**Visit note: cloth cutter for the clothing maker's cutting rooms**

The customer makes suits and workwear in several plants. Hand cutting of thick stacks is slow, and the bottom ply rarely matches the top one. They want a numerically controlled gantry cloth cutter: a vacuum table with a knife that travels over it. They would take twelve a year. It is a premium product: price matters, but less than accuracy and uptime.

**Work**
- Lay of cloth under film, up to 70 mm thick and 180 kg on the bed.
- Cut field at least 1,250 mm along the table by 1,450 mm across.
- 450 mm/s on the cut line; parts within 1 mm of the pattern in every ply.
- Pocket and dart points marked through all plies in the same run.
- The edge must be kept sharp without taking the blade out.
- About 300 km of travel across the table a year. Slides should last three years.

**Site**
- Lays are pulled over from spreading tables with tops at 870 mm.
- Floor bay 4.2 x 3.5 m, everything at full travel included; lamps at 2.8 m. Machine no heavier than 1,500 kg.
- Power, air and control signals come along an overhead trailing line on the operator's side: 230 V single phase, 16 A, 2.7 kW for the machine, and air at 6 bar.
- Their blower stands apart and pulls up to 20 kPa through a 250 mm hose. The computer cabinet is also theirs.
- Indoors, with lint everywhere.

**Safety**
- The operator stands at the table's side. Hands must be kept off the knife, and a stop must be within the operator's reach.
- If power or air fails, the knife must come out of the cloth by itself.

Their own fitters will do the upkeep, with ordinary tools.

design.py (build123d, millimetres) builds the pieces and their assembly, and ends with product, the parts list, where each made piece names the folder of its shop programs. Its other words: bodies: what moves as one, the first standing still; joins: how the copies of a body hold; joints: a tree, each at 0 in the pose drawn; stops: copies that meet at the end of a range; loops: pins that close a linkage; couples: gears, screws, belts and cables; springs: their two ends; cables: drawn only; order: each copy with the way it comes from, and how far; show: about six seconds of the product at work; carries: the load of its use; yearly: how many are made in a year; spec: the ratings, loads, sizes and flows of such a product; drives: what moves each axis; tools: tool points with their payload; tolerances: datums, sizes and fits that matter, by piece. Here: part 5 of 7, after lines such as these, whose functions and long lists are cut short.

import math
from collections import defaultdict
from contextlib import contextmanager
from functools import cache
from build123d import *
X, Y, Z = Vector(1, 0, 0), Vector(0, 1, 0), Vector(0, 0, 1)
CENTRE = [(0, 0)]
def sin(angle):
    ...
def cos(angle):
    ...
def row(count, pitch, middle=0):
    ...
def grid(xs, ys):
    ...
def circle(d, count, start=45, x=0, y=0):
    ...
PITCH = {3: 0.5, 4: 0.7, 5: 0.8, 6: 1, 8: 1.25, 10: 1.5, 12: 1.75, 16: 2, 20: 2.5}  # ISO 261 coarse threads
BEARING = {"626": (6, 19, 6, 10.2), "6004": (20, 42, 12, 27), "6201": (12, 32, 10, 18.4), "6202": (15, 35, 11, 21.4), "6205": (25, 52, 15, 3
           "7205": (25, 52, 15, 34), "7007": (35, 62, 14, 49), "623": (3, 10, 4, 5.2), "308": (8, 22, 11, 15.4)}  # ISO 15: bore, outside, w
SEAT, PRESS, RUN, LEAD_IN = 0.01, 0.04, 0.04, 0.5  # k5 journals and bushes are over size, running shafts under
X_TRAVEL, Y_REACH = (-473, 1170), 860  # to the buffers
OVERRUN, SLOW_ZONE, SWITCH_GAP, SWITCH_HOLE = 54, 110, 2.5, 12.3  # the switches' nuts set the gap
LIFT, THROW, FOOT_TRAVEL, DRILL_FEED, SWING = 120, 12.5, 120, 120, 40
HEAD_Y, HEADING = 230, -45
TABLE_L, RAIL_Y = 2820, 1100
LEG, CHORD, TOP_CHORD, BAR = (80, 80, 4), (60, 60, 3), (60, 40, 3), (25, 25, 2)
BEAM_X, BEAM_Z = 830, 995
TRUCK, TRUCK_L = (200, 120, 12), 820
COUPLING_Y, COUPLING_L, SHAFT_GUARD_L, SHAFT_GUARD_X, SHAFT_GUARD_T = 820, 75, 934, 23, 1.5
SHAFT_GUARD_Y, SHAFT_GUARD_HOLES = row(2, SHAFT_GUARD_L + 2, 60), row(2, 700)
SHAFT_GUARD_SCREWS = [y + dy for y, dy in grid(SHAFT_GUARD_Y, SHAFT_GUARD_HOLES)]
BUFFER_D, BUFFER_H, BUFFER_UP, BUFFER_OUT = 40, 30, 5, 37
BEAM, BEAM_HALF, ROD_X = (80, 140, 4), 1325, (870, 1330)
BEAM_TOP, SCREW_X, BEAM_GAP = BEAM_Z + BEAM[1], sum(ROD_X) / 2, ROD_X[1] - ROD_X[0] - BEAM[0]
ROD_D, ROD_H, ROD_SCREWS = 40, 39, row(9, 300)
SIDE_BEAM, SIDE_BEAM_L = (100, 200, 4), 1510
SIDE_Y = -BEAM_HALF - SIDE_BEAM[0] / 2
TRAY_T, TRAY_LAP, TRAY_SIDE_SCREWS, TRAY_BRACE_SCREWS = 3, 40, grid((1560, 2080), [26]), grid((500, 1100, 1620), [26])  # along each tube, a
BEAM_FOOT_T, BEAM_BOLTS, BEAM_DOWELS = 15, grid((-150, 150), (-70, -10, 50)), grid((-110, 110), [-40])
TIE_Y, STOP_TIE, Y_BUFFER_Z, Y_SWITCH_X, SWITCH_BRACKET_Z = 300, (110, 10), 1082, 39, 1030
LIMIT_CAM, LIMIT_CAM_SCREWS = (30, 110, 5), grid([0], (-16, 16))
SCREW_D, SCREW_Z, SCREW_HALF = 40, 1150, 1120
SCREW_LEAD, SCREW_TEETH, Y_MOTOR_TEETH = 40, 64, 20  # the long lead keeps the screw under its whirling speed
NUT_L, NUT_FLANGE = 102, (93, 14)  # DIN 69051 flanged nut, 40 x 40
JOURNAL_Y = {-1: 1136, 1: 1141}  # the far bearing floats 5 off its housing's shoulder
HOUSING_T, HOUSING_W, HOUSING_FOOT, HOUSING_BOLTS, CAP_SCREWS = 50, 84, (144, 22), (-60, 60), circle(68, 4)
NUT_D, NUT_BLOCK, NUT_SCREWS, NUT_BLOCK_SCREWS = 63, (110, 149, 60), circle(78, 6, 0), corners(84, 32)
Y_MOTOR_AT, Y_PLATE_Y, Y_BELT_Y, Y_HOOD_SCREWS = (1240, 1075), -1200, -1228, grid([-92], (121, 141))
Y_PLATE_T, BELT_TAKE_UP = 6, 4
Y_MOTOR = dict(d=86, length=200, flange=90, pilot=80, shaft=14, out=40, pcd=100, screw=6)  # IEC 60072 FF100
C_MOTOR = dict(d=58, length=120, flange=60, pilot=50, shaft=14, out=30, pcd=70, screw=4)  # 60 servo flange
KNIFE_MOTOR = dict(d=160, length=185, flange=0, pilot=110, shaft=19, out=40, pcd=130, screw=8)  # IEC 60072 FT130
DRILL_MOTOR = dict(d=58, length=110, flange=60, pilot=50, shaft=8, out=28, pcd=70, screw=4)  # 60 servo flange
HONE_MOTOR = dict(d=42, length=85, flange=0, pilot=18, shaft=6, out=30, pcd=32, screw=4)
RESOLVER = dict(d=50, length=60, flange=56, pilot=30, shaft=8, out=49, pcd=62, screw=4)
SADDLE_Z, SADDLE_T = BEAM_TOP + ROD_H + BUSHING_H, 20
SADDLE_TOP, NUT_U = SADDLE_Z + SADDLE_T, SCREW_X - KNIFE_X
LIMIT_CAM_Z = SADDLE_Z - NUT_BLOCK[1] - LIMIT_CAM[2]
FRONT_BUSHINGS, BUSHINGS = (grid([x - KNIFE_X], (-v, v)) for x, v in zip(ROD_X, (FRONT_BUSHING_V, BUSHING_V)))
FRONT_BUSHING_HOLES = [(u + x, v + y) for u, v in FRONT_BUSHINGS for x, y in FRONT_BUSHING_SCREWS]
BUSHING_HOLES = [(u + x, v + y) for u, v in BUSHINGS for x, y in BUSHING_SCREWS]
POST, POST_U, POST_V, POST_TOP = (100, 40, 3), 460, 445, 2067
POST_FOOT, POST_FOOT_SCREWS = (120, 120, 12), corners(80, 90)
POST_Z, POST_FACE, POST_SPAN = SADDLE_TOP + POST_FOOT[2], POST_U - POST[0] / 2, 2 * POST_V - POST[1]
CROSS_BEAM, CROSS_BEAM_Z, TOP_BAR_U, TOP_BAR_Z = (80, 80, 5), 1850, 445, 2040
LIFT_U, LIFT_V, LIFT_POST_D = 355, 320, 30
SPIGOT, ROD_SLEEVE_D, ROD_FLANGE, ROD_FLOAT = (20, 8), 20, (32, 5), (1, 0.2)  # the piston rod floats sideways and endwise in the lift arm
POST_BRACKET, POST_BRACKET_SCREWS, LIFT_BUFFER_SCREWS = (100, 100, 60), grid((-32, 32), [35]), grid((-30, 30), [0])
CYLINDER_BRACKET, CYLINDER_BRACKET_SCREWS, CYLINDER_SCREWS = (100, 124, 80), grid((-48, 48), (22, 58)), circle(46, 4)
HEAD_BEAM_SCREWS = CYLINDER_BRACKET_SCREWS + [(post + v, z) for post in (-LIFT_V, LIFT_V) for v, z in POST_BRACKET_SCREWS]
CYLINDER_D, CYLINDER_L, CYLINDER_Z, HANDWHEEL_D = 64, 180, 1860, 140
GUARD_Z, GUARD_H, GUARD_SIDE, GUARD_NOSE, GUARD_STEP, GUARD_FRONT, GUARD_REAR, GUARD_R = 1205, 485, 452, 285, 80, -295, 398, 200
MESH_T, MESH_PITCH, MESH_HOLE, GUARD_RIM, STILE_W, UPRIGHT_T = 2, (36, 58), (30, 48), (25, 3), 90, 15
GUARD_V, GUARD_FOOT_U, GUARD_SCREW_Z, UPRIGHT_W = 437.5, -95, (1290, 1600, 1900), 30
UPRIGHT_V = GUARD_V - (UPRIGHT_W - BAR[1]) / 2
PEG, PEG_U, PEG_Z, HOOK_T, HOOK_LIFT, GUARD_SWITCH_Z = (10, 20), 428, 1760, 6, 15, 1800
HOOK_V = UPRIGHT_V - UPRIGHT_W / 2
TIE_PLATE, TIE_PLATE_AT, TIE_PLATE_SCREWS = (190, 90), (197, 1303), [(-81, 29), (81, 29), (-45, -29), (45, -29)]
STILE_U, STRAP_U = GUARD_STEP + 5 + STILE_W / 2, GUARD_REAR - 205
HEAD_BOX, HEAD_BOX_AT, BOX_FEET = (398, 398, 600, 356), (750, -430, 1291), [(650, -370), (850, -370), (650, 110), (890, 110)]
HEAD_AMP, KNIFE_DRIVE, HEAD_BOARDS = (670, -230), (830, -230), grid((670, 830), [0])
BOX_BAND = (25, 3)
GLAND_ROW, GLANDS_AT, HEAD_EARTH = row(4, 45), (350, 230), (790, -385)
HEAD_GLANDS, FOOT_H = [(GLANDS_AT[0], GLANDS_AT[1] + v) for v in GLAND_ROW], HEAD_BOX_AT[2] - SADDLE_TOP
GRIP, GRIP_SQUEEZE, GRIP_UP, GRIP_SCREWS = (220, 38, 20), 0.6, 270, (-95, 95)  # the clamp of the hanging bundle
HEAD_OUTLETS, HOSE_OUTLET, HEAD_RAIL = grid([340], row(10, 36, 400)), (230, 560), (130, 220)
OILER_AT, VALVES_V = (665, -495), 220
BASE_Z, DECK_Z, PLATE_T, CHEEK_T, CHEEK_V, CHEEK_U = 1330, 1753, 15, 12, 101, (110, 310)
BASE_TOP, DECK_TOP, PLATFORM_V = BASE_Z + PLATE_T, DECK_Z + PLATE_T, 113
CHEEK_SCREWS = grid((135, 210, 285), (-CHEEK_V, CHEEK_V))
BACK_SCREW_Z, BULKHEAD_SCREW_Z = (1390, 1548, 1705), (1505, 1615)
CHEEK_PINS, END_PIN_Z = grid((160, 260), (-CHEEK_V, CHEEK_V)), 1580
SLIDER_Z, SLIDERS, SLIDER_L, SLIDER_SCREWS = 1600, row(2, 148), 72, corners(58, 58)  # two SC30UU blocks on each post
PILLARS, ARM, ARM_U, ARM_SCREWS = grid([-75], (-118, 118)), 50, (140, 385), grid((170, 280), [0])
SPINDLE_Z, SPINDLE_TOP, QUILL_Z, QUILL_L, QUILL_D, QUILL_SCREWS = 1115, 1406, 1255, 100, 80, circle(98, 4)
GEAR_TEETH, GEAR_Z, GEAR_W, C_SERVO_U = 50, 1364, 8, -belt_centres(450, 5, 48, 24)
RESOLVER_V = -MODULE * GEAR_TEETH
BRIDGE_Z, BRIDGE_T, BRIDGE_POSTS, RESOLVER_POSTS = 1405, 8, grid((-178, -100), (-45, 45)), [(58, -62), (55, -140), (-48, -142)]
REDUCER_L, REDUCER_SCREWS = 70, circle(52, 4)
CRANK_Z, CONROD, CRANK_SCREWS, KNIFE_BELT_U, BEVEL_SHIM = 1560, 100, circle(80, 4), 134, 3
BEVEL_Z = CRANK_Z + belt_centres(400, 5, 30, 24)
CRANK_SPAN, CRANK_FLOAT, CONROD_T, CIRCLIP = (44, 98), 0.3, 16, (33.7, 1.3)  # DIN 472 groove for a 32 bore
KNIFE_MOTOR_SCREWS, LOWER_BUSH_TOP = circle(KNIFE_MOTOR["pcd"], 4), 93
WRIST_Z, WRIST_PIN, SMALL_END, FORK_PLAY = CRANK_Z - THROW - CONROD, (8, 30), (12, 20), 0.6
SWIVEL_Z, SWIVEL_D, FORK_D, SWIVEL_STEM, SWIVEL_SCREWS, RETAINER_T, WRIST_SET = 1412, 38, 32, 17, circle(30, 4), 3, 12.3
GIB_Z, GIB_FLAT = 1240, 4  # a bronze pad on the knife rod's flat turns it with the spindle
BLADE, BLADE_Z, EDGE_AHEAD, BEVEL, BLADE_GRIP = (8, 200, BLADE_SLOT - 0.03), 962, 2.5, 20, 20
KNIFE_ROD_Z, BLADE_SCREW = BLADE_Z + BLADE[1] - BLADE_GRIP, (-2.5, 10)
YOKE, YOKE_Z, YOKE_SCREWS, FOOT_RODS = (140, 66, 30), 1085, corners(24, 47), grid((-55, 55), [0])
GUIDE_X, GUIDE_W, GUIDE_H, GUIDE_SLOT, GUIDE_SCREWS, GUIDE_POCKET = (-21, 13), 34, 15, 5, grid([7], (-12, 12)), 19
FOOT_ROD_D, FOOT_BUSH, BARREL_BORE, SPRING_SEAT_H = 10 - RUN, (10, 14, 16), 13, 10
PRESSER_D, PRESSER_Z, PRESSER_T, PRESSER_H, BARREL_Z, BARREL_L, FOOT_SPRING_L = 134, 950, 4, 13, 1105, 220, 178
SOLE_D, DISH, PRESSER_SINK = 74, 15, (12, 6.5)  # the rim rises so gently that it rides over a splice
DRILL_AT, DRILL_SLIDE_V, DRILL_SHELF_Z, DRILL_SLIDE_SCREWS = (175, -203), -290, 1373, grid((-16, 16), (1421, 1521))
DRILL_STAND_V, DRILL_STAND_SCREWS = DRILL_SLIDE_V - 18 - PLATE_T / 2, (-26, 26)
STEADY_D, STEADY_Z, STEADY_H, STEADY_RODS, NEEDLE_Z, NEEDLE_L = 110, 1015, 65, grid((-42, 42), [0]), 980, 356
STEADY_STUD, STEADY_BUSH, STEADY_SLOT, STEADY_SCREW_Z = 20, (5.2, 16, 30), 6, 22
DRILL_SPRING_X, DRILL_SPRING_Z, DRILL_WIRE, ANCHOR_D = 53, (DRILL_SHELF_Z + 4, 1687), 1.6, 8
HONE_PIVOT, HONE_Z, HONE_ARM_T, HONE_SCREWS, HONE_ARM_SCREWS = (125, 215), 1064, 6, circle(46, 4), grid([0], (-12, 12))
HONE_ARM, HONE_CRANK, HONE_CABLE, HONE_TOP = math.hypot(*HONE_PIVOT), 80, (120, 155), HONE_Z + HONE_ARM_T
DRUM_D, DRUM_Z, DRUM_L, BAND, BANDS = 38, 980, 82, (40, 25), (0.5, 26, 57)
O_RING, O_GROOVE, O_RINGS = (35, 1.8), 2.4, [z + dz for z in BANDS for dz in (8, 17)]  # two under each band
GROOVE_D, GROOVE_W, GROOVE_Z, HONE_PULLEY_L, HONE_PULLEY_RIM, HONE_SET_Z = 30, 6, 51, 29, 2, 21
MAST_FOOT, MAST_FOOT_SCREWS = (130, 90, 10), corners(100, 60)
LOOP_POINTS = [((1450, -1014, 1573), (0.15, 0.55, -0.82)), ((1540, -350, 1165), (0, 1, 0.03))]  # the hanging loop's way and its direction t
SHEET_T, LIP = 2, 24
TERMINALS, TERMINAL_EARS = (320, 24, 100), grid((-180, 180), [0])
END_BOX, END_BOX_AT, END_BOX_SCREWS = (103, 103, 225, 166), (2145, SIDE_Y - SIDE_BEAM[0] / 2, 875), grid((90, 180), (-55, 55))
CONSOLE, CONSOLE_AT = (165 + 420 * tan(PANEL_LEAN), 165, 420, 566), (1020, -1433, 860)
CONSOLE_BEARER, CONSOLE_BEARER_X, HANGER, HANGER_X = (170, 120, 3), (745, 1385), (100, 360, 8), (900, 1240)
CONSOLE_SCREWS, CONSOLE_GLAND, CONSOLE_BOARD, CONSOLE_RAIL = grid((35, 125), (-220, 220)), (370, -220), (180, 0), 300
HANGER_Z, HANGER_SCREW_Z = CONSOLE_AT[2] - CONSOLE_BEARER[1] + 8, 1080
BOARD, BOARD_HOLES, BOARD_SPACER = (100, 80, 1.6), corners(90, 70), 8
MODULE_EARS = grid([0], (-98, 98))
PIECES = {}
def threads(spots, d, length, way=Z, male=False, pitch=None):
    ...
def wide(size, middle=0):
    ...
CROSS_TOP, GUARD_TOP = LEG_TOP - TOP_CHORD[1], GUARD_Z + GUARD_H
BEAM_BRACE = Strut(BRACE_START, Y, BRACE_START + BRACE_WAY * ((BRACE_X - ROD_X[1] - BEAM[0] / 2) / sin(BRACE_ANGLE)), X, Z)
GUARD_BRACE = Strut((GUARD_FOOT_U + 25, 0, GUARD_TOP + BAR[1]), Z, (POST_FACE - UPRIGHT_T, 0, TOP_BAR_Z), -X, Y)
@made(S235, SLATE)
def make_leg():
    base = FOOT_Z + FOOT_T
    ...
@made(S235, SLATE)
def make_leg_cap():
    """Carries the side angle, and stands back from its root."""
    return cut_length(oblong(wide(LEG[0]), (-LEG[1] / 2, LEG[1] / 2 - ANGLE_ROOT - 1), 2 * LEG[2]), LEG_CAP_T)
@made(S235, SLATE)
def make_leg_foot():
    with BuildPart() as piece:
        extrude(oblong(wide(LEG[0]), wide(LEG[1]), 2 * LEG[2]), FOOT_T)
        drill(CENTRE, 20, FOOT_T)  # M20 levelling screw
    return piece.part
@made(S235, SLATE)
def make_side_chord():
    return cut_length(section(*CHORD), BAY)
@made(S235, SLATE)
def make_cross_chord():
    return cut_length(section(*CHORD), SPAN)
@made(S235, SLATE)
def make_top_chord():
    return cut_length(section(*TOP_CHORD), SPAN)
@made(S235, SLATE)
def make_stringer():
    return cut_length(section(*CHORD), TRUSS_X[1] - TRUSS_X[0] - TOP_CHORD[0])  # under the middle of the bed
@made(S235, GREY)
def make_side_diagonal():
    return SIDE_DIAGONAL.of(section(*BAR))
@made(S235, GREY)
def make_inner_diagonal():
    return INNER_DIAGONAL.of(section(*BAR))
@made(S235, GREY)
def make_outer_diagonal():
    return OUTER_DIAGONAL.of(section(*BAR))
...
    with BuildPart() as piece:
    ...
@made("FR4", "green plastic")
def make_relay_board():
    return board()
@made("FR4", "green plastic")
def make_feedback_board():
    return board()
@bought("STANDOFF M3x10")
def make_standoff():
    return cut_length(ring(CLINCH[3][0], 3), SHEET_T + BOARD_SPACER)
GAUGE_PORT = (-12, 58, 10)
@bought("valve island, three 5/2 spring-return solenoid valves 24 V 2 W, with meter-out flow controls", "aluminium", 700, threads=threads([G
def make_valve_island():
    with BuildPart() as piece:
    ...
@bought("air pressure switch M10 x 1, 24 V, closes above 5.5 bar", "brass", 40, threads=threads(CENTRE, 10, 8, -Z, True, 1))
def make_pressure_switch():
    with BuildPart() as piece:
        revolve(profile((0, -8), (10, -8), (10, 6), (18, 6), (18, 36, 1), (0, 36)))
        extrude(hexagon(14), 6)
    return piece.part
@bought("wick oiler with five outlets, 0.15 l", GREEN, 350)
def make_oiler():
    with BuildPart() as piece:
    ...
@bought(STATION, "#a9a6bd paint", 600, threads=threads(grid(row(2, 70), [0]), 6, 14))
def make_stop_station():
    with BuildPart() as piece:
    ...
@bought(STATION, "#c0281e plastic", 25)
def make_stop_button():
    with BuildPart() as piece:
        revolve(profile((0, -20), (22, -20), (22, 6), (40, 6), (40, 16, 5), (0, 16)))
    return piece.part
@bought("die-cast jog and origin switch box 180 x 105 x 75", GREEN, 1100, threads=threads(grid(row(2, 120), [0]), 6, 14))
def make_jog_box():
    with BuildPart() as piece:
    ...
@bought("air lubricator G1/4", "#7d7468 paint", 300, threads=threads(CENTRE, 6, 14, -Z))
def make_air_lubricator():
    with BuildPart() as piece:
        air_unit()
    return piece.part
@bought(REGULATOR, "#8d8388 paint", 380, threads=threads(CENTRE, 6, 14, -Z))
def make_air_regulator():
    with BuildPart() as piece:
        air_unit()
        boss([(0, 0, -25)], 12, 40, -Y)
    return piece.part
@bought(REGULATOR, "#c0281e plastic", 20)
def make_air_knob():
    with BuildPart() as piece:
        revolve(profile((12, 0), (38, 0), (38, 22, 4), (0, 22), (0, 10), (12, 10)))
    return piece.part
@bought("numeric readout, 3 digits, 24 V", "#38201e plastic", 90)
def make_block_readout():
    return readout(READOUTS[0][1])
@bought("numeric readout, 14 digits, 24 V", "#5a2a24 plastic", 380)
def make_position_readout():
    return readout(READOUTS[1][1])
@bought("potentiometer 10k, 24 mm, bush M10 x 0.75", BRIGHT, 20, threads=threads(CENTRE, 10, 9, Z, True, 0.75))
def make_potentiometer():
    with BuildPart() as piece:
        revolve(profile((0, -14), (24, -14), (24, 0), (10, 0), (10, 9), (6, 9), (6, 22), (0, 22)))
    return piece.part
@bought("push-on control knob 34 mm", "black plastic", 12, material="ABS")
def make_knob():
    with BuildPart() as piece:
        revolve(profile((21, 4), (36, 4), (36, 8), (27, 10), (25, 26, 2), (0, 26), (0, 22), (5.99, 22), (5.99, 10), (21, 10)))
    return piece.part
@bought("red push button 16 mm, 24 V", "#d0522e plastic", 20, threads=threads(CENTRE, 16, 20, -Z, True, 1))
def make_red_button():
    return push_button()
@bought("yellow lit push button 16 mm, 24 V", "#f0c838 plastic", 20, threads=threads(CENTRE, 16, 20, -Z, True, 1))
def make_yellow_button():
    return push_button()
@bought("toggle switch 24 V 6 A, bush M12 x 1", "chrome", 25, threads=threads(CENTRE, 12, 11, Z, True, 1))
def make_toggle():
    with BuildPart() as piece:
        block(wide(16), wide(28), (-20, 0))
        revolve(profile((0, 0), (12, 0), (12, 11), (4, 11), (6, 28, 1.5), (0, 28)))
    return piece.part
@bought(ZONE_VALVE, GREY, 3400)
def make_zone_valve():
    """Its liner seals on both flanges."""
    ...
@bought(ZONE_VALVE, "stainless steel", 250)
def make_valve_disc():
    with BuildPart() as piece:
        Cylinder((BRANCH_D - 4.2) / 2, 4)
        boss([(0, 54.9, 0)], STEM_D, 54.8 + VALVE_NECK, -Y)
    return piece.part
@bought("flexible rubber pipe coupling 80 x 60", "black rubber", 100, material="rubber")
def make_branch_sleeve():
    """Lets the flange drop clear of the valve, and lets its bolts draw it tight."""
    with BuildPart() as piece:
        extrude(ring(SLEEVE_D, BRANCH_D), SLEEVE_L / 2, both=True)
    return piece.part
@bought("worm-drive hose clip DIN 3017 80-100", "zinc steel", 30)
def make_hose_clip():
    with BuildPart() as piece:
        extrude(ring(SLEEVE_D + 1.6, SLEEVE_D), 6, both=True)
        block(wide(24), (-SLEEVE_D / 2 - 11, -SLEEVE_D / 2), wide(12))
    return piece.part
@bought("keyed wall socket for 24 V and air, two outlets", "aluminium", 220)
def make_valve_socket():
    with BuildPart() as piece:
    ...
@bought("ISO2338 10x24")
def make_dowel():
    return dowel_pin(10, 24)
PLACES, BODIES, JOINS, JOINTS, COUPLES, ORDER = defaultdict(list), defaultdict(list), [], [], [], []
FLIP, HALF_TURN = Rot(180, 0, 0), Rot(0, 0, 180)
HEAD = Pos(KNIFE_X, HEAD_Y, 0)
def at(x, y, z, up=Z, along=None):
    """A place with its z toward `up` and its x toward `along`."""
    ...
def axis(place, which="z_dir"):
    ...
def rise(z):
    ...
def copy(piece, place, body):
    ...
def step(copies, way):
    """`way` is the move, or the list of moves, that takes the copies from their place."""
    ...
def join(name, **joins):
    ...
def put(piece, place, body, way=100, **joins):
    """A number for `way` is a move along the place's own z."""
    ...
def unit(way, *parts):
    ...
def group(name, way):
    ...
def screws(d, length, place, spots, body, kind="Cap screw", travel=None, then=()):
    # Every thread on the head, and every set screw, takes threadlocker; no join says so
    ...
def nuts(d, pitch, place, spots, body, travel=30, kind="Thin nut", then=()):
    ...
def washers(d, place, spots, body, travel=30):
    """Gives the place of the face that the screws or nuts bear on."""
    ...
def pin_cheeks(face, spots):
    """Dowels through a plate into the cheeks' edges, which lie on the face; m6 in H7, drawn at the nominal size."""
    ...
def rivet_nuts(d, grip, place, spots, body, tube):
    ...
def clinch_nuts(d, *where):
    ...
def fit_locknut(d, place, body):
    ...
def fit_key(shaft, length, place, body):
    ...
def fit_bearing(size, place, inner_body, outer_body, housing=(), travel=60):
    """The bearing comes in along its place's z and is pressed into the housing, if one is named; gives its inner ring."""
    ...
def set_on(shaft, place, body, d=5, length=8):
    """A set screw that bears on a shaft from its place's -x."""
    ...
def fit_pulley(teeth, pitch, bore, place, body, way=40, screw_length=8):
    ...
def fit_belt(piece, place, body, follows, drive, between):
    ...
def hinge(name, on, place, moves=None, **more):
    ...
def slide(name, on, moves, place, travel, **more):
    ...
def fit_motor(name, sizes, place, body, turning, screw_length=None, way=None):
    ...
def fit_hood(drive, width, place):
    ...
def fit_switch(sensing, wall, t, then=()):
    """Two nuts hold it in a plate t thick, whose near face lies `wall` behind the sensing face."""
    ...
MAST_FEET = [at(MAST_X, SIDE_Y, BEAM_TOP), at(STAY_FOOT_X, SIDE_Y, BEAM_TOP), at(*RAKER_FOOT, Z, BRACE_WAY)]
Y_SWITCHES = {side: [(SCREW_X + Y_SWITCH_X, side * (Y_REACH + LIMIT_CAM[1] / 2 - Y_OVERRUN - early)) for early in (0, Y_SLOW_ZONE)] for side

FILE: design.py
def build_beam():
    rear = at(ROD_X[1] + SHAFT_GUARD_X, 0, BEAM_Z, -Z, Y)
    stop_y, foot_top = Y_REACH + NUT_BLOCK[2] / 2 + BUFFER_H, BEAM_Z + BEAM_FOOT_T
    feet = [at(SCREW_X, side * RAIL_Y, BEAM_Z, Z, X * side) for side in (-1, 1)]
    with group("beam", Z * 500):
        side_member = put("Side member", at(BEAM_X, SIDE_Y, BEAM_TOP - SIDE_BEAM[1] / 2, X), "gantry")
        tubes = [put(f"{word} beam tube", at(x, 0, BEAM_Z + BEAM[1] / 2, -Y), "gantry", Z * 200, weld=side_member) for word, x in zip(("Front", "Rear"), ROD_X)]
        put("Beam end", at(SCREW_X, BEAM_HALF, BEAM_Z, Y, -X), "gantry", weld=tubes)
        for x, way in ((BEAM_X, -X), (BEAM_X + SIDE_BEAM_L, X)):
            put("Side member cap", at(x, SIDE_Y, BEAM_TOP - SIDE_BEAM[1] / 2, way), "gantry", weld=side_member)
        for side, foot in zip((-1, 1), feet):
            put("Beam foot", foot, "gantry", -50, weld=tubes)
            put("Beam tie", at(SCREW_X - BEAM_GAP / 2, side * TIE_Y, BEAM_Z + 38, X), "gantry", Z * 200, weld=tubes)
            tie = put("Stop tie", at(SCREW_X, side * (stop_y + STOP_TIE[1] / 2) + STOP_TIE[1] / 2, BEAM_Z, -Y), "gantry", Z * 200, weld=tubes)
            put("Switch bracket", at(*Y_SWITCHES[side][0], SWITCH_BRACKET_Z, Z, X * side), "gantry", Z * 200, weld=tie)
        put("Y motor plate", at(Y_MOTOR_AT[0], Y_PLATE_Y, Y_MOTOR_AT[1], -Y), "gantry", Z * 200, weld=["Beam foot-1", tubes[1]])
        brace = put("Beam brace", BEAM_BRACE.place, "gantry", Z * 100, weld=[side_member, tubes[1]])
        low = CONSOLE_AT[2] - CONSOLE_BEARER[1]
        hangers = [put("Console hanger", at(x, CONSOLE_AT[1] + HANGER[2], HANGER_Z, -Y), "gantry", weld=side_member) for x in HANGER_X]
        middle = CONSOLE_AT[1] - CONSOLE_BEARER[0] / 2, low + CONSOLE_BEARER[1] / 2
        bearer = put("Console bearer", at(CONSOLE_BEARER_X[0], *middle, X), "gantry", -Y * 50, weld=hangers)
        for x, way in zip(CONSOLE_BEARER_X, (-X, X)):
            put("Bearer cap", at(x, *middle, way), "gantry", weld=bearer)
        for foot, tube in zip(MAST_FEET, (side_member, side_member, brace)):
            rivet_nuts(8, SIDE_BEAM[2], foot, MAST_FOOT_SCREWS, "gantry", tube)
        rivet_nuts(6, SIDE_BEAM[2], at(*END_BOX_AT, -Y), [(along, up) for up, along in END_BOX_SCREWS], "gantry", side_member)
        for spots, tube in zip(TRAY_SCREWS, (side_member, brace)):
            rivet_nuts(6, SIDE_BEAM[2], rise(BEAM_TOP), spots, "gantry", tube)
        rivet_nuts(6, CONSOLE_BEARER[2], at(*CONSOLE_AT), [(along, -out) for out, along in CONSOLE_SCREWS], "gantry", bearer)
        rivet_nuts(6, BEAM[2], rear, grid(SHAFT_GUARD_SCREWS, [0]), "gantry", tubes[1])
        for x in ROD_X:
            put("Rod support", at(x, 0, BEAM_TOP, -Y), "gantry", Z * 50)
            put("Guide rod", at(x, 0, BEAM_TOP + ROD_H, -Y), "gantry", Z * 50)
            screws(8, 35, at(x, 0, BEAM_TOP - BEAM[2], -Z), grid([0], ROD_SCREWS), "gantry", travel=180)
    for foot, truck_copy in zip(feet, ("Master truck-1", "Far truck-1")):
        screws(12, 30, washers(12, foot * rise(BEAM_FOOT_T), BEAM_BOLTS, "gantry"), BEAM_BOLTS, "gantry")
        for spot in BEAM_DOWELS:
            put("Dowel", foot * Pos(*spot, -TRUCK[2]), "gantry", 40, press=truck_copy)  # m6 in H7, drawn at its nominal size
    for side in (-1, 1):
        put("Buffer", at(SCREW_X, side * stop_y, Y_BUFFER_Z, Y * -side), "gantry", 30)
        nuts(8, PITCH[8], at(SCREW_X, side * (stop_y + STOP_TIE[1]), Y_BUFFER_Z, Y * side), CENTRE, "gantry", 15, "Nut")
        sensing = LIMIT_CAM_Z - SWITCH_GAP
        for spot in Y_SWITCHES[side]:
            fit_switch(at(*spot, sensing, -Z), sensing - SWITCH_BRACKET_Z - 6, 6, [-X * 700])
    for y in SHAFT_GUARD_Y:
        put("Shaft guard", at(ROD_X[1] + SHAFT_GUARD_X, y, BEAM_Z - SHAFT_GUARD_T / 2, -Y), "gantry", X * 200)
    screws(6, 16, rear * rise(SHAFT_GUARD_T), grid(SHAFT_GUARD_SCREWS, [0]), "gantry", travel=60, then=[X * 1600])

    screw, flange = at(SCREW_X, 0, SCREW_Z, Y, -Z), at(SCREW_X, HEAD_Y - NUT_BLOCK[2] / 2, SCREW_Z, -Y)
    with group("ball screw", Z * 250):
        unit(Z * 100, ("Ball screw", screw, "y screw"), ("Ball nut", flange, "carriage"))
        put("Nut housing", flange * rise(-NUT_BLOCK[2]), "carriage", -1050)
        screws(8, 30, flange * rise(NUT_FLANGE[1]), NUT_SCREWS, "carriage")
        cam = at(SCREW_X + Y_SWITCH_X, HEAD_Y, LIMIT_CAM_Z, -Z)
        put("Limit cam", cam * rise(-LIMIT_CAM[2]), "carriage")
        screws(5, 16, cam, LIMIT_CAM_SCREWS, "carriage", "Sunk screw")
        for side, sizes in ((-1, ("7205", "7205")), (1, ("6205",))):
            end, face = at(SCREW_X, 0, SCREW_Z, Y * side, -Z), SCREW_HALF + HOUSING_T
            put("Screw housing", at(SCREW_X, side * face, SCREW_Z, Y * -side, X * side), "gantry", -150)
            for k, size in enumerate(sizes):
                join(fit_bearing(size, end * rise(JOURNAL_Y[side] + 15 * k), "y screw", "gantry", travel=120), press="Ball screw-1")
            put("Screw spacer", end * rise(LOCK_Y[side] - 14), "y screw")
            fit_locknut(25, end * rise(LOCK_Y[side]), "y screw")
            if side < 0:
                put("Bearing cap", end * rise(face + CAP_GAP), "gantry")
                screws(6, 20, end * rise(face + CAP_GAP + 8), CAP_SCREWS, "gantry")
                fit_key(20, 18, end * rise(-Y_BELT_Y), "y screw")
                large = fit_pulley(SCREW_TEETH, 5, 20, end * rise(-Y_BELT_Y), "y screw")
    screws(12, 35, at(SCREW_X, 0, foot_top + HOUSING_FOOT[1]), grid(HOUSING_BOLTS, wide(2 * SCREW_HALF + HOUSING_T)), "gantry")
    motor = at(Y_MOTOR_AT[0], Y_PLATE_Y, Y_MOTOR_AT[1], Y, -Z)
    with group("y motor", [Y * 5, Z * 200]):
        fit_motor("Y", Y_MOTOR, motor, "gantry", "y rotor")
        small = fit_pulley(Y_MOTOR_TEETH, 5, 14, motor * rise(Y_BELT_Y - Y_PLATE_Y), "y rotor", -40, screw_length=6)  # its set screw ends below the teeth
    screws(6, 20, motor * rise(8), circle(Y_MOTOR["pcd"], 4), "gantry", travel=230, then=[Z * 300])
    nuts(6, 1, motor * rise(-Y_PLATE_T) * FLIP, circle(Y_MOTOR["pcd"], 4), "gantry", 50, "Nut")
    hinge("y screw", "gantry", screw * rise(-JOURNAL_Y[-1]))
    hinge("y rotor", "gantry", motor)
    COUPLES.append({"follows": "y screw", "drive": "y", "ratio": -360 / SCREW_LEAD, "between": ["Ball screw-1", "Ball nut-1"], "unit": True})
    fit_belt("Y belt", at(SCREW_X, Y_BELT_Y, SCREW_Z, Y, Y_BELT_RUN.normalized()), "gantry", "y rotor", "y screw", [small, large])
    fit_hood("Y", Y_HOOD_W, at(SCREW_X, -RAIL_Y - Y_HOOD_Y, foot_top, -Y))
    screws(5, 10, at(SCREW_X, -RAIL_Y, foot_top + SHEET_T), [(x, -y) for x, y in Y_HOOD_SCREWS], "gantry")
    put("Loop tray", rise(BEAM_TOP), "gantry")
    screws(6, 16, rise(BEAM_TOP + TRAY_T), sum(TRAY_SCREWS, []), "gantry", "Button screw")

def build_carriage():
    for piece, spots in (("Front bushing", FRONT_BUSHINGS), ("Ball bushing", BUSHINGS)):
        for u, v in spots:
            put(piece, HEAD * at(u, v, BEAM_TOP + ROD_H), "carriage", Y * (1250 - v))
    put("Saddle", HEAD * rise(SADDLE_Z), "carriage")
    screws(12, 40, HEAD * rise(SADDLE_TOP), FRONT_BUSHING_HOLES, "carriage", "Sunk screw")
    screws(10, 35, HEAD * rise(SADDLE_TOP), BUSHING_HOLES, "carriage", "Sunk screw")
    screws(10, 35, HEAD * at(NUT_U, 0, SADDLE_TOP), NUT_BLOCK_SCREWS, "carriage")
    shelf = HEAD * at(POST_U, VALVES_V, TOP_BAR_Z + BAR[1])
    with group("head frame", Z * 100):
        beam = put("Head beam", HEAD * at(POST_FACE + CROSS_BEAM[0] / 2, 0, CROSS_BEAM_Z + CROSS_BEAM[1] / 2, -Y), "carriage")
        for side, piece in ((-1, "Near post"), (1, "Far post")):
            post = put(piece, HEAD * at(POST_U, side * POST_V, POST_Z), "carriage", Y * side * 50, weld=beam)
            put("Post foot", HEAD * at(POST_U, side * POST_V, SADDLE_TOP), "carriage", -50, weld=post)
            put("Post cap", HEAD * at(POST_U, side * POST_V, POST_TOP), "carriage", weld=post)
            put("Guard peg", HEAD * at(PEG_U, side * (POST_V - POST[1] / 2 + POST[2]), PEG_Z, Y * -side), "carriage", 30, weld=post)
            rivet_nuts(6, POST[2], HEAD * at(POST_FACE, side * GUARD_V, 0, -X, -Y), grid([0], GUARD_SCREW_Z), "carriage", post)
        rivet_nuts(8, CROSS_BEAM[2], HEAD * at(POST_FACE, 0, CROSS_BEAM_Z, -X, -Y), HEAD_BEAM_SCREWS, "carriage", beam)
        bar = put("Top bar", HEAD * at(TOP_BAR_U, POST_SPAN / 2, TOP_BAR_Z + BAR[1] / 2, -Y), "carriage", -X * 80, weld=["Near post-1", "Far post-1"])
        put("Head screen", HEAD * at(TOP_BAR_U - SHEET_T / 2, 0, CROSS_BEAM_Z + CROSS_BEAM[1], X), "carriage", -80, weld=[beam, bar])
        put("Valve shelf", shelf, "carriage", weld=bar)
    screws(10, 30, HEAD * at(POST_U, 0, POST_Z), [(x, v + y) for v in (-POST_V, POST_V) for x, y in POST_FOOT_SCREWS], "carriage")
    put("Guard switch", HEAD * at(PEG_U, HOOK_V + SWITCH_GAP, GUARD_SWITCH_Z, Y), "carriage")
    nuts(12, 1, HEAD * at(PEG_U, POST_V + POST[1] / 2, GUARD_SWITCH_Z, Y), CENTRE, "carriage")
    put("Valve island", shelf * rise(6), "carriage")
    screws(5, 25, shelf * rise(26), grid([10], row(2, 100)), "carriage")
    put("Pressure switch", shelf * rise(6) * at(*GAUGE_PORT, Y), "carriage", 30)
    put("Oiler", HEAD * at(*OILER_AT, SADDLE_TOP), "carriage")
    screws(5, 60, HEAD * at(*OILER_AT, SADDLE_TOP + 50), grid(row(2, 60), [0]), "carriage")
    for v in (-LIFT_V, LIFT_V):
        put("Lift post", HEAD * at(LIFT_U, v, SADDLE_TOP), "carriage")
        screws(12, 40, HEAD * at(LIFT_U, v, SADDLE_Z, -Z), CENTRE, "carriage")
        put("Lift spring", HEAD * at(LIFT_U, v, SADDLE_TOP), "carriage", 720)


TURRET = HEAD * Rot(0, 0, HEADING)


def build_spindle():
    housing = put("Spindle housing", HEAD * rise(QUILL_Z), "platform", 120)
    screws(6, 25, HEAD * rise(QUILL_Z + QUILL_L), QUILL_SCREWS, "platform")
    deep = BEARING["7007"][2]
    rings = [fit_bearing("7007", place, "spindle", "platform", housing) for place in (HEAD * rise(QUILL_Z + deep) * FLIP, HEAD * rise(QUILL_Z + QUILL_L - deep))]
    with group("spindle", -Z * 200):
        spindle = put("Spindle", TURRET * rise(SPINDLE_Z), "spindle", press=rings)
        put("Rod bush", TURRET * rise(SPINDLE_Z + LOWER_BUSH_TOP - 25), "spindle", -100, press=spindle)
        put("Rod bush", TURRET * rise(SPINDLE_TOP - 25), "spindle", press=spindle)
    fit_key(35, 28, TURRET * rise(SPINDLE_KEY_Z), "spindle")
    put("Spindle gear", TURRET * rise(GEAR_Z), "spindle")
    large = fit_pulley(48, 5, 35, TURRET * rise(C_BELT_Z), "spindle", 60)
    fit_locknut(35, TURRET * rise(SPINDLE_NUT_Z), "spindle")
    step([copy("Bridge post", HEAD * at(u, v, BASE_TOP), "platform") for u, v in BRIDGE_POSTS + RESOLVER_POSTS], Z * 80)
    bridge = HEAD * rise(BRIDGE_Z + BRIDGE_T)
    reducer, resolver = bridge * Pos(C_SERVO_U, 0), bridge * Pos(0, RESOLVER_V)
    with group("c drive", Z * 100):
        put("Servo bridge", HEAD * rise(BRIDGE_Z), "platform")
        unit(Z * 60, ("Reducer case", reducer, "platform"), ("Reducer output", reducer, "c output"), ("Reducer input", reducer * rise(REDUCER_L), "c rotor"))
        screws(5, 16, reducer * rise(-BRIDGE_T) * FLIP, REDUCER_SCREWS, "platform")
        fit_motor("C", C_MOTOR, reducer * rise(REDUCER_L), "platform", "c rotor", 16)
        small = fit_pulley(24, 5, 14, HEAD * at(C_SERVO_U, 0, C_BELT_Z), "c output", -40)
    fit_belt("C belt", HEAD * at(0, 0, C_BELT_Z, Z, -X), "platform", "c output", "heading", [small, large])
    screws(6, 80, washers(6, bridge, BRIDGE_POSTS, "platform"), BRIDGE_POSTS, "platform")
    with group("c feedback", Z * 100):
        put("Resolver bridge", HEAD * rise(BRIDGE_Z), "platform")
        fit_motor("Resolver", RESOLVER, resolver, "platform", "resolver", 16)
        meshed = HEAD * at(0, RESOLVER_V, GEAR_Z) * Rot(0, 0, 180 / GEAR_TEETH - HEADING)
        put("Resolver gear", meshed, "resolver", -40)
        set_on(RESOLVER["shaft"], meshed * rise(15), "resolver")
    screws(6, 80, bridge, RESOLVER_POSTS, "platform")
    hinge("c output", "platform", reducer)
    hinge("c rotor", "platform", reducer * rise(REDUCER_L))
    hinge("resolver", "platform", resolver)
    COUPLES.append({"follows": "c rotor", "drive": "c output", "ratio": 10, "between": ["Reducer input-1", "Reducer output-1"], "unit": True})
    COUPLES.append({"follows": "resolver", "drive": "heading", "ratio": -1, "between": ["Resolver gear-1", "Spindle gear-1"]})


def build_crank():
    crank, pin = HEAD * at(0, 0, CRANK_Z, X, -Z), HEAD * at(0, 0, CRANK_Z - THROW, X)
    swivel, wrist = HEAD * rise(SWIVEL_Z), HEAD * at(0, 0, WRIST_Z, X)
    with group("knife rod", Z * 300):
        fork = put("Swivel fork", swivel, "swivel")
        with group("swivel bearing", -Z * 30):
            stem = put("Knife rod", TURRET * rise(KNIFE_ROD_Z), "knife")
            join(fit_bearing("308", swivel, "knife", "swivel", fork), press=stem)
            nuts(8, PITCH[8], swivel * rise(BEARING["308"][2]), CENTRE, "knife")
        put("Swivel retainer", swivel * rise(-RETAINER_T), "swivel", -300)
        screws(3, 10, swivel * rise(-RETAINER_T) * FLIP, SWIVEL_SCREWS, "swivel", "Sunk screw")
        with group("connecting rod", Z * 40):
            rod = put("Connecting rod", pin, "rod")
            big_end = fit_bearing("6201", pin * rise(5) * FLIP, "crank", "rod", rod)
            put("Circlip", pin * rise(-5) * FLIP, "rod", 20)
            put("Crank pin", pin, "crank", 30, press=big_end)
            put("Needle bearing", wrist * FLIP * rise(-6), "rod", 30, press=rod)
        put("Wrist pin", wrist * rise(-WRIST_PIN[1] / 2), "swivel", 40, press=fork)
        screws(4, 8, HEAD * at(WRIST_SET, 0, WRIST_Z + WRIST_PIN[0] / 2 + 8), CENTRE, "swivel", "Set screw")
    put("Rod gib", TURRET * at(0, GIB_FLAT + RUN / 2, GIB_Z, Y), "spindle", 30)
    with group("crank", Z * 300):
        put("Bulkhead", HEAD * at(CHEEK_U[0] - PLATE_T, 0, CRANK_Z, X), "platform")
        housing = put("Crank housing", crank * rise(32), "platform", -50)
        screws(6, 25, crank * rise(85) * FLIP, CRANK_SCREWS, "platform")
        front = fit_bearing("6004", crank * rise(CRANK_SPAN[0]) * FLIP, "crank", "platform", housing)
        shaft = put("Crankshaft", crank, "crank", -140, press=front)
        put("Crank spacer", crank * rise(CRANK_SPAN[0]), "crank", 120)
        join(fit_bearing("6004", crank * rise(CRANK_SPAN[1]), "crank", "platform"), press=shaft)
        fit_locknut(20, crank * rise(110), "crank")
        fit_key(14, 16, crank * rise(KNIFE_BELT_U), "crank")
        small = fit_pulley(24, 5, 14, crank * rise(KNIFE_BELT_U), "crank")
    pin_cheeks(HEAD * at(CHEEK_U[0], 0, END_PIN_Z, -X), grid((-CHEEK_V, CHEEK_V), [0]))
    screws(6, 30, HEAD * at(CHEEK_U[0] - PLATE_T, 0, 0, -X, -Y), grid((-CHEEK_V, CHEEK_V), BULKHEAD_SCREW_Z), "platform")
    screws(8, 25, pin * rise(-5) * FLIP, CENTRE, "crank")
    output, motor, case = HEAD * at(0, 0, BEVEL_Z, X, Z), HEAD * rise(DECK_TOP), HEAD * rise(DECK_Z - BEVEL_SHIM)
    with group("motor deck", Z * 150):
        put("Motor deck", HEAD * rise(DECK_Z), "platform")
        fit_motor("Knife", KNIFE_MOTOR, motor, "platform", "knife rotor")
        unit(-Z * 50, ("Bevel case", case, "platform"), ("Bevel input", case, "knife rotor"), ("Bevel output", output, "bevel shaft"))
        for spot in KNIFE_MOTOR_SCREWS:
            put("Bevel shims", case * at(*spot, 0, Z, Vector(spot)), "platform", Vector(spot))
        screws(8, 45, case * rise(-10) * FLIP, KNIFE_MOTOR_SCREWS, "platform")
        large = fit_pulley(30, 5, 14, output * rise(KNIFE_BELT_U), "bevel shaft")
    screws(6, 30, motor, CHEEK_SCREWS, "platform")
    screws(8, 30, motor, PILLARS, "platform")
    hinge("crank", "platform", crank * rise(70))
    hinge("big end", "crank", pin, "rod")
    hinge("swivel", "knife", swivel * rise(BEARING["308"][2] / 2))
    hinge("bevel shaft", "platform", output * rise(70))
    hinge("knife rotor", "platform", motor)
    fit_belt("Knife belt", HEAD * at(KNIFE_BELT_U, 0, CRANK_Z, X, Z), "platform", "bevel shaft", "crank", [large, small])
    COUPLES.append({"follows": "knife rotor", "drive": "bevel shaft", "ratio": -1, "between": ["Bevel input-1", "Bevel output-1"], "unit": True})


def build_platform():
    with group("platform", Z * 900):
        put("Platform base", HEAD * rise(BASE_Z), "platform")
        build_spindle()
        for v in (-CHEEK_V, CHEEK_V):
            put("Cheek", HEAD * at(0, v + CHEEK_T / 2, BASE_TOP, -Y), "platform", Z * 50)
        pin_cheeks(HEAD * rise(BASE_TOP) * FLIP, CHEEK_PINS)
        screws(6, 30, HEAD * rise(BASE_Z) * FLIP, CHEEK_SCREWS, "platform")
        step([copy("Pillar", HEAD * at(u, v, BASE_TOP), "platform") for u, v in PILLARS], Z * 100)
        screws(8, 30, HEAD * rise(BASE_Z) * FLIP, PILLARS, "platform")
        build_crank()
        back = HEAD * at(CHEEK_U[1], 0, SLIDER_Z, X)
        put("Back plate", back, "platform")
        pin_cheeks(back, grid((-CHEEK_V, CHEEK_V), [END_PIN_Z - SLIDER_Z]))
        screws(6, 30, back * Pos(0, -SLIDER_Z, PLATE_T), grid((-CHEEK_V, CHEEK_V), BACK_SCREW_Z), "platform")
        for v, up in grid((-LIFT_V, LIFT_V), SLIDERS[::-1]):
            put("Lift bushing", back * Pos(v, up, PLATE_T), "platform")
            screws(8, 30, back * Pos(v, up, 0) * FLIP, SLIDER_SCREWS, "platform")
        put("Lift arm", HEAD * at(ARM_U[0], 0, DECK_TOP + ARM / 2, X), "platform", Z * 50)
        screws(8, 65, HEAD * rise(DECK_TOP + ARM), ARM_SCREWS, "platform")
        put("Rod sleeve", HEAD * at(LIFT_U, 0, DECK_TOP + ARM + ROD_FLOAT[1], -Z), "platform", -40)
        build_foot()
    front = at(BRACKET_BACK - POST_BRACKET[0], 0, 0, -X, -Y)
    for word, v in (("near", -LIFT_V), ("far", LIFT_V)):
        top = HEAD * at(LIFT_U, v, CROSS_BEAM_Z)
        with group(f"{word} post bracket", Z * 250):
            put("Post bracket", top, "carriage")
            unit(-Z * 30, ("Buffer base", top, "carriage"), ("Lift buffer", top, "carriage"))
            screws(6, 70, top * rise(POST_BRACKET[2]), LIFT_BUFFER_SCREWS, "carriage")
        screws(8, 120, top * front, POST_BRACKET_SCREWS, "carriage")
    top, barrel = HEAD * at(LIFT_U, 0, CROSS_BEAM_Z), HEAD * at(LIFT_U, 0, CYLINDER_Z)
    with group("lift cylinder", Z * 300):
        put("Cylinder bracket", top, "carriage")
        unit(Z * 140, ("Lift cylinder", barrel, "carriage"), ("Lift piston", barrel, "platform"))
        screws(6, 20, top * FLIP, CYLINDER_SCREWS, "carriage")
        put("Depth wheel", barrel * rise(CYLINDER_L + LIFT), "platform")
        nuts(20, 1.5, barrel * rise(CYLINDER_L + LIFT + 28), CENTRE, "platform")
    screws(8, 120, top * front, CYLINDER_BRACKET_SCREWS, "carriage")
    put("Rod sleeve", HEAD * at(LIFT_U, 0, DECK_TOP), "platform", -40)
    screws(12, 80, HEAD * at(LIFT_U, 0, DECK_TOP - ROD_FLANGE[1], -Z), CENTRE, "platform")


def fit_guide(place, body, way):
    """The guide with its three rollers, each an outer ring that turns on its pin."""
    with group(f"{body} guide", way):
        guide = put("Blade guide", place, body)
        for word, (middle, out, face) in GUIDE_ROLLERS.items():
            name, hub = f"{body} {word} roller", at(*middle, out)
            fit_bearing("623", place * hub * rise(-BEARING["623"][2] / 2), body, name, travel=Z * 20)
            put("Roller pin", place * hub * rise(face), body, 35, press=guide)
            hinge(name, body, place * hub)


def build_foot():
    rods = [TURRET * Pos(*spot) for spot in FOOT_RODS]
    with group("yoke", -Z * 250):
        yoke = put("Yoke", TURRET * rise(YOKE_Z), "spindle")
        fit_guide(TURRET * rise(YOKE_Z + GUIDE_POCKET - GUIDE_H), "spindle", -Z * 30)
        screws(4, 20, TURRET * rise(YOKE_Z + YOKE[2]), GUIDE_SCREWS, "spindle", "Sunk screw")
        for k, rod in enumerate(rods, 1):
            put("Foot bush", rod * rise(YOKE_Z), "spindle", -30, press=yoke)
            with group(f"barrel {k}", Z * 30):
                barrel = put("Spring barrel", rod * rise(BARREL_Z), "spindle")
                put("Foot bush", rod * rise(BARREL_Z), "spindle", -30, press=barrel)
            with group(f"foot rod {k}", Z * 380):
                put("Foot rod", rod * rise(PRESSER_Z + PRESSER_H), "foot")
                put("Spring seat", rod * rise(SPRING_SEAT_Z), "foot", 40)
                screws(5, 20, rod * rise(SPRING_SEAT_Z + SPRING_SEAT_H), CENTRE, "foot")
            put("Foot spring", rod * rise(SPRING_SEAT_Z + SPRING_SEAT_H), "spindle", 220)
            screws(16, 16, rod * rise(BARREL_Z + BARREL_L), CENTRE, "spindle", "Set screw")
    for spot in YOKE_SCREWS:
        screws(5, 25, TURRET * rise(SPINDLE_Z + 10), [spot], "spindle")
    with group("presser foot", -Z * 50):
        put("Presser foot", TURRET * rise(PRESSER_Z), "foot")
        fit_guide(TURRET * rise(PRESSER_Z + PRESSER_T), "foot", Z * 30)
        screws(4, 12, TURRET * rise(PRESSER_Z) * FLIP, GUIDE_SCREWS, "foot", "Sunk screw")
    screws(5, 16, TURRET * rise(PRESSER_Z + PRESSER_SINK[1]) * FLIP, FOOT_RODS, "foot", "Sunk screw")
    put("Blade", TURRET * at(EDGE_AHEAD, BLADE[2] / 2, BLADE_Z, -Y), "knife", -Z * 220, clamp="Knife rod-1")  # changed from below, with the foot pushed up
    screws(3, 10, TURRET * at(BLADE_SCREW[0], -5, KNIFE_ROD_Z + BLADE_SCREW[1], -Y), CENTRE, "knife", "Sunk screw", 40)


def build_drill():
    line, cylinder = HEAD * Pos(*DRILL_AT), HEAD * at(DRILL_AT[0], DRILL_SLIDE_V, DRILL_SHELF_Z + 8)
    stand, chuck = HEAD * at(DRILL_AT[0], DRILL_STAND_V + PLATE_T / 2, SADDLE_TOP, -Y), line * rise(NEEDLE_Z + NEEDLE_L)
    with group("drill", Z * 400):
        put("Drill stand", stand, "carriage")
        unit(Y * 50, ("Drill cylinder", cylinder, "carriage"), ("Drill piston", cylinder, "drill slide"))
        screws(5, 25, stand * Pos(0, -SADDLE_TOP, PLATE_T), DRILL_SLIDE_SCREWS, "carriage")
        put("Drill shelf", line * rise(DRILL_SHELF_Z), "drill slide", -30)
        screws(5, 16, cylinder * rise(-8) * FLIP, grid((-15, 15), [0]), "drill slide")
        fit_motor("Drill", DRILL_MOTOR, line * rise(DRILL_SHELF_Z + 8), "drill slide", "drill", 16)
        put("Drill chuck", chuck, "drill", -30)
        put("Drill needle", line * rise(NEEDLE_Z), "drill", -40)
        for shaft, z in CHUCK_SCREWS:
            set_on(shaft, chuck * rise(z), "drill", 4)
        u, (low, high) = DRILL_AT[0] + DRILL_SPRING_X, DRILL_SPRING_Z
        put("Spring anchor", HEAD * at(u - 18, DRILL_SLIDE_V, low, X), "drill slide", 20)
        put("Spring anchor", HEAD * at(u, DRILL_SLIDE_V - 18, high, Y), "carriage", 20)
        put("Drill spring", HEAD * at(u, DRILL_SLIDE_V, low + (ANCHOR_D + DRILL_WIRE) / 2), "carriage", X * 50)
    screws(8, 35, HEAD * at(DRILL_AT[0], DRILL_STAND_V, SADDLE_Z, -Z), grid(DRILL_STAND_SCREWS, [0]), "carriage")
    with group("drill steady", [-Z * 110, -Y * 200]):
        put("Drill steady", line * rise(STEADY_Z), "carriage")
        step([copy("Steady rod", line * at(x, y, STEADY_Z + STEADY_H), "carriage") for x, y in STEADY_RODS], Z * 30)
    screws(6, 30, line * rise(SADDLE_TOP), STEADY_RODS, "carriage")
    put("Steady bush", line * rise(STEADY_Z), "carriage", [-Z * 70, -X * 200])
    screws(6, 30, line * at(-(STEADY_BUSH[1] - 0.1) / 2 - 30, 0, STEADY_Z + STEADY_SCREW_Z, -X), CENTRE, "carriage")
    slide("drill feed", "carriage", "drill slide", cylinder * rise(100), (-DRILL_FEED, 0))
    hinge("drill", "drill slide", line * rise(DRILL_SHELF_Z + 20))


HONE_REACH = Vector(EDGE_AHEAD, 0) + Vector(sin(BEVEL), cos(BEVEL)) * BAND[0] / 2  # the drum's axis, seen from the knife
HONE_BEARING, HONE_TOUCH = math.degrees(math.atan2(*HONE_PIVOT[::-1])), math.degrees(HONE_REACH.length / HONE_ARM)
HONE_HEADINGS = [round(HONE_BEARING + HONE_TOUCH / 2 - 90 + side * X.get_angle(HONE_REACH) - HEADING) for side in (-1, 1)]


def build_sharpener():
    """At the end of its swing the drum lies on the bevel that the knife turns to it."""
    # The actuator's stop is set 0.2 past first touch, so that the blade's own spring presses with about 1 N; drawn at first touch
    fixed, deep = HEAD * Pos(*HONE_PIVOT), BEARING["626"][2]
    arm = fixed * Rot(0, 0, HONE_BEARING + 180 + HONE_TOUCH + SWING)
    motor, axle = arm * Pos(HONE_ARM, HONE_CRANK, HONE_TOP), arm * Pos(HONE_ARM, 0, DRUM_Z)
    with group("sharpener post", -Z * 50):
        post = put("Sharpener post", fixed * rise(SADDLE_Z) * FLIP, "carriage")
        put("Rod bush", fixed * rise(SADDLE_Z - 25), "carriage", 40, press=post)
        put("Rod bush", fixed * rise(SADDLE_Z - HONE_POST_L), "carriage", -40, press=post)
        put("Sharpener shaft", arm * rise(HONE_TOP), "sharpener", -200)
        put("Sharpener hub", arm * rise(HONE_TOP), "sharpener", -30)
        set_on(12 - RUN, arm * rise(HONE_TOP + 5), "sharpener")
        put("Sharpener arm", arm * rise(HONE_Z), "sharpener", -30)
        screws(5, 12, arm * rise(HONE_Z) * FLIP, CENTRE + HONE_ARM_SCREWS, "sharpener")
        fit_motor("Sharpener", HONE_MOTOR, motor, "sharpener", "sharpener rotor")
        screws(4, 12, motor * rise(-HONE_ARM_T) * FLIP, circle(HONE_MOTOR["pcd"], 4), "sharpener")
        hub = axle * Pos(0, HONE_CRANK, GROOVE_Z - HONE_PULLEY_RIM)
        wheel = put("Sharpener pulley", hub, "sharpener rotor", -30)
        set_on(HONE_MOTOR["shaft"], hub * rise(HONE_SET_Z), "sharpener rotor", 4)
        with group("drum", -Z * 30):
            drum = put("Sharpener drum", axle, "drum")
            put("Drum spacer", axle * rise(deep), "sharpener")
            for place in (axle * rise(deep) * FLIP, axle * rise(DRUM_L - deep)):
                fit_bearing("626", place, "sharpener", "drum", drum)
            rings = [put("Drum ring", axle * rise(z), "drum") for z in O_RINGS]
            for k, z in enumerate(BANDS):
                put("Abrasive band", axle * rise(z), "drum", press=rings[2 * k:2 * k + 2])
            put("Drum washer", axle * rise(DRUM_L), "sharpener")
        screws(6, 90, axle * FLIP, CENTRE, "sharpener")
    fit_key(12, 12, arm * rise(SADDLE_TOP + 9), "sharpener")
    unit(Z * 40, ("Swing actuator", fixed * rise(SADDLE_TOP), "carriage"), ("Swing vane", arm * rise(SADDLE_TOP), "sharpener"))
    screws(5, 60, fixed * rise(SADDLE_TOP + 29), HONE_SCREWS, "carriage")
    put("Shaft washer", fixed * rise(SADDLE_TOP + 30), "sharpener", 20)
    screws(5, 8, fixed * rise(SADDLE_TOP + 31.2), CENTRE, "sharpener")
    hinge("sharpen", "carriage", fixed * rise(SADDLE_Z - 12), "sharpener", range=[-SWING, 0], after={"heading": HONE_HEADINGS[0]})
    hinge("drum", "sharpener", axle * rise(DRUM_L / 2))
    hinge("sharpener rotor", "sharpener", motor)
    fit_belt("Sharpener belt", axle * at(0, 0, GROOVE_Z + GROOVE_W / 2, Z, Y), "sharpener", "sharpener rotor", "drum", [wheel, drum])


def build_guard():
    low = GUARD_Z + GUARD_RIM[0]
    with group("guard", [Z * HOOK_LIFT, -X * 900]):
        front = put("Front stile", HEAD * at(GUARD_FRONT - GUARD_RIM[1], 0, low, X), "carriage")
        for side, half in ((1, HEAD * rise(GUARD_Z)), (-1, HEAD * rise(GUARD_TOP) * FLIP)):
            out, skin = Y * side * 50, side * GUARD_SIDE + GUARD_RIM[1] * (side > 0)
            nose = put("Nose mesh", half, "carriage", X * 50, weld=front)
            rims = [put("Guard rim", half * rise(z), "carriage", out - X * 50, weld=[nose, front]) for z in (0, GUARD_H - GUARD_RIM[0])]
            lower, upper = rims[::side]
            step_mesh = put("Step mesh", half * at(GUARD_STEP, GUARD_NOSE + 8, 0, X), "carriage", 50, weld=rims)
            side_mesh = put("Side mesh", half * at(GUARD_STEP + 5, GUARD_SIDE, 0, -Y), "carriage", 50, weld=rims)
            put("Guard stile", HEAD * at(STILE_U, skin, low, -Y), "carriage", out, weld=rims)
            put("Guard strap", HEAD * at(STRAP_U, skin, low, -Y), "carriage", out, weld=[lower, side_mesh])
            plate = HEAD * at(TIE_PLATE_AT[0], side * (GUARD_SIDE + GUARD_RIM[1]), TIE_PLATE_AT[1], Y * side, X * -side)
            put("Guard tie plate", plate, "carriage")
            screws(5, 8, plate * rise(GUARD_RIM[1]), TIE_PLATE_SCREWS, "carriage", "Button screw")
            put("Guard gusset", HEAD * at(GUARD_STEP - GUARD_RIM[1] * (side > 0), side * (GUARD_NOSE + 20), low, X * side, Y * side), "carriage", -X * 50, weld=[lower, step_mesh])
            put("Guard fender", HEAD * at(GUARD_STEP + 85, side * (GUARD_SIDE + GUARD_RIM[1] + 10), low - 88), "carriage", out, weld=lower)
            upright = put("Guard upright", HEAD * at(POST_FACE - UPRIGHT_T / 2, side * UPRIGHT_V, POST_Z + 5, Z, X * side), "carriage", -out, weld=side_mesh)
            put("Guard hook", HEAD * at(PEG_U, side * HOOK_V + HOOK_T * (side < 0), PEG_Z, -Y), "carriage", -out, weld=upright)
            rail = put("Guard rail", HEAD * at(GUARD_FOOT_U, side * GUARD_V, GUARD_TOP + BAR[1] / 2, X), "carriage", -50, weld=[upright, upper])
            put("Guard stub", HEAD * at(GUARD_FOOT_U + BAR[0] / 2, side * (GUARD_V - BAR[0] / 2), GUARD_TOP + BAR[1] / 2, Y * -side), "carriage", Z * 50, weld=[rail, upper])
            put("Guard brace", HEAD * Pos(0, side * GUARD_V, 0) * GUARD_BRACE.place, "carriage", out, weld=[rail, upright])
    for side in (-1, 1):
        screws(6, 30, HEAD * at(POST_FACE - UPRIGHT_T, side * GUARD_V, 0, -X, -Y), grid([0], GUARD_SCREW_Z), "carriage", travel=100, then=[Y * side * -40, Z * 900])


def weld_case(piece, case, place, body, ends):
    shell, lips = put(piece, place, body), place * lid_plane(case).location * Rot(0, 180, 0) * rise(SHEET_T)
    clinch_nuts(4, lips, lid_screws(case), body, shell, [axis(place) * case[3]])
    return shell, put(ends[0], place * rise(-case[3] / 2 - SHEET_T), body, -30, weld=shell), put(ends[1], place * rise(case[3] / 2), body, 30, weld=shell)


def fit_earth(place, body, sheet, then=()):
    """A stud that carries nothing but the earth wire; the place lies on the sheet's outer face."""
    put("Earth stud", place, body, -20, press=sheet)
    put("Earth lug", place * rise(SHEET_T), body, [axis(place) * 45, *then])
    nuts(5, PITCH[5], place * rise(SHEET_T + LUG_T), CENTRE, body, 45, "Nut", then)


def close_case(piece, case, place, body, earth=None):
    lid = place * lid_plane(case).location
    with group(piece.lower(), axis(lid) * 50):
        sheet = put(piece, lid, body)
        if earth:
            fit_earth(lid * at(-earth[1], earth[0], SHEET_T, -Z, -X), body, sheet)
    screws(4, 8, lid * rise(SHEET_T), lid_screws(case), body)

def fit_glands(d, places, body, out):
    PIECES[f"Gland M{d}"] = {"bought": f"cable gland M{d} x 1.5", "finish": "grey plastic", "material": "PA6", "threads": threads(CENTRE, d, 8, -Z, True, 1.5)}
    PIECES[f"Gland nut M{d}"] = {"bought": f"gland locknut M{d} x 1.5", "finish": "grey plastic", "material": "PA6", "threads": threads(CENTRE, d, 5, pitch=1.5)}
    step([copy(f"Gland M{d}", place, body) for place in places], axis(places[0]) * 20)
    step([copy(f"Gland nut M{d}", place * FLIP * rise(SHEET_T), body) for place in places], [axis(places[0]) * -45, out])


def fit_module(piece, place, body, travel):
    put(piece, place, body, travel)
    screws(4, 8, place * rise(3), MODULE_EARS, body)


def fit_rail(place, body, out):
    put("Terminal rail", place, body, [axis(place) * 30, *out])
    screws(6, 12, place * rise(4), TERMINAL_EARS, body, then=out[-1:])
    nuts(6, 1, place * rise(-SHEET_T) * FLIP, TERMINAL_EARS, body, kind="Nut")


def fit_standoffs(place, body, sheet):
    for each in step([copy("Standoff", place * Pos(*spot, -SHEET_T), body) for spot in BOARD_HOLES], axis(place) * -20):
        join(each, press=sheet)


def fit_board(piece, place, body):
    put(piece, place * rise(BOARD_SPACER), body)
    screws(3, 8, place * rise(BOARD_SPACER + BOARD[2]), BOARD_HOLES, body)


GRIP_AT = (HEAD_BOX_AT[0] + HEAD_BOX[3] / 2 + SHEET_T + FOOT_H + GRIP[1], HEAD_BOX_AT[1] + GLANDS_AT[1], HEAD_BOX_AT[2] + GRIP_UP)


def build_head_box():
    box, floor = HEAD * at(*HEAD_BOX_AT, -X, Z), HEAD_BOX_AT[2] + SHEET_T
    step([copy("Box foot", HEAD * at(u, v, SADDLE_TOP), "carriage") for u, v in BOX_FEET], Z * 60)
    with group("head box", Z * 100):
        shell, *_ = weld_case("Head box", HEAD_BOX, box, "carriage", ("Head box end", "Head box front"))
        face = HEAD_BOX[3] / 2 + SHEET_T
        for up, (along, out) in grid(wide(HEAD_BOX[0] - BOX_BAND[0], HEAD_BOX[0] / 2), ((0, -Y), (HEAD_BOX[2], Y))):
            put("Head box band", box * at(up, along, 0, out, Z), "carriage", weld=shell)
        for spot in (HEAD_AMP, KNIFE_DRIVE):
            clinch_nuts(4, HEAD * at(*spot, HEAD_BOX_AT[2], -Z), MODULE_EARS, "carriage", shell)
        for spot in HEAD_BOARDS:
            fit_standoffs(HEAD * at(*spot, floor), "carriage", shell)
        fit_earth(HEAD * at(*HEAD_EARTH, HEAD_BOX_AT[2], Z, -X), "carriage", shell)
        fit_glands(25, [box * at(x, y, -face, -Z) for x, y in HEAD_GLANDS], "carriage", Z * 350)
        fit_glands(16, [box * at(x, y, face) for x, y in HEAD_OUTLETS], "carriage", Z * 350)
        fit_glands(25, [box * at(*HOSE_OUTLET, face)], "carriage", Z * 350 - Y * 100)
        wall, spots = box * at(GRIP_UP, GLANDS_AT[1], -face, -Z, Y), grid(GRIP_SCREWS, [0])
        step([copy("Box foot", wall * Pos(*spot), "carriage") for spot in spots], X * 30)
        for side in (1, -1):
            put("Bundle clamp", HEAD * at(*GRIP_AT, Z, Y * side) * rise(-GRIP[2] / 2), "carriage", X * 50)
        screws(8, 140, wall * rise(FOOT_H + 2 * GRIP[1]), spots, "carriage")
        nuts(8, PITCH[8], wall * rise(-SHEET_T) * FLIP, spots, "carriage", kind="Nut", then=[Z * 200])
    screws(8, 70, HEAD * rise(floor), BOX_FEET, "carriage")
    for piece, spot in (("Servo amplifier", HEAD_AMP), ("Knife drive", KNIFE_DRIVE)):
        fit_module(piece, HEAD * at(*spot, floor), "carriage", 420)
    for piece, spot in zip(("Relay board", "Feedback board"), HEAD_BOARDS):
        fit_board(piece, HEAD * at(*spot, floor), "carriage")
    fit_rail(box * at(*HEAD_RAIL, face - SHEET_T, -Z, Y), "carriage", [Y * 30, Z * 300])
    close_case("Head box lid", HEAD_BOX, box, "carriage", *under_head_box([HEAD_EARTH]))


LOOP = [Plane(spot, Vector(way).cross(Z), way).location for spot, way in LOOP_POINTS]
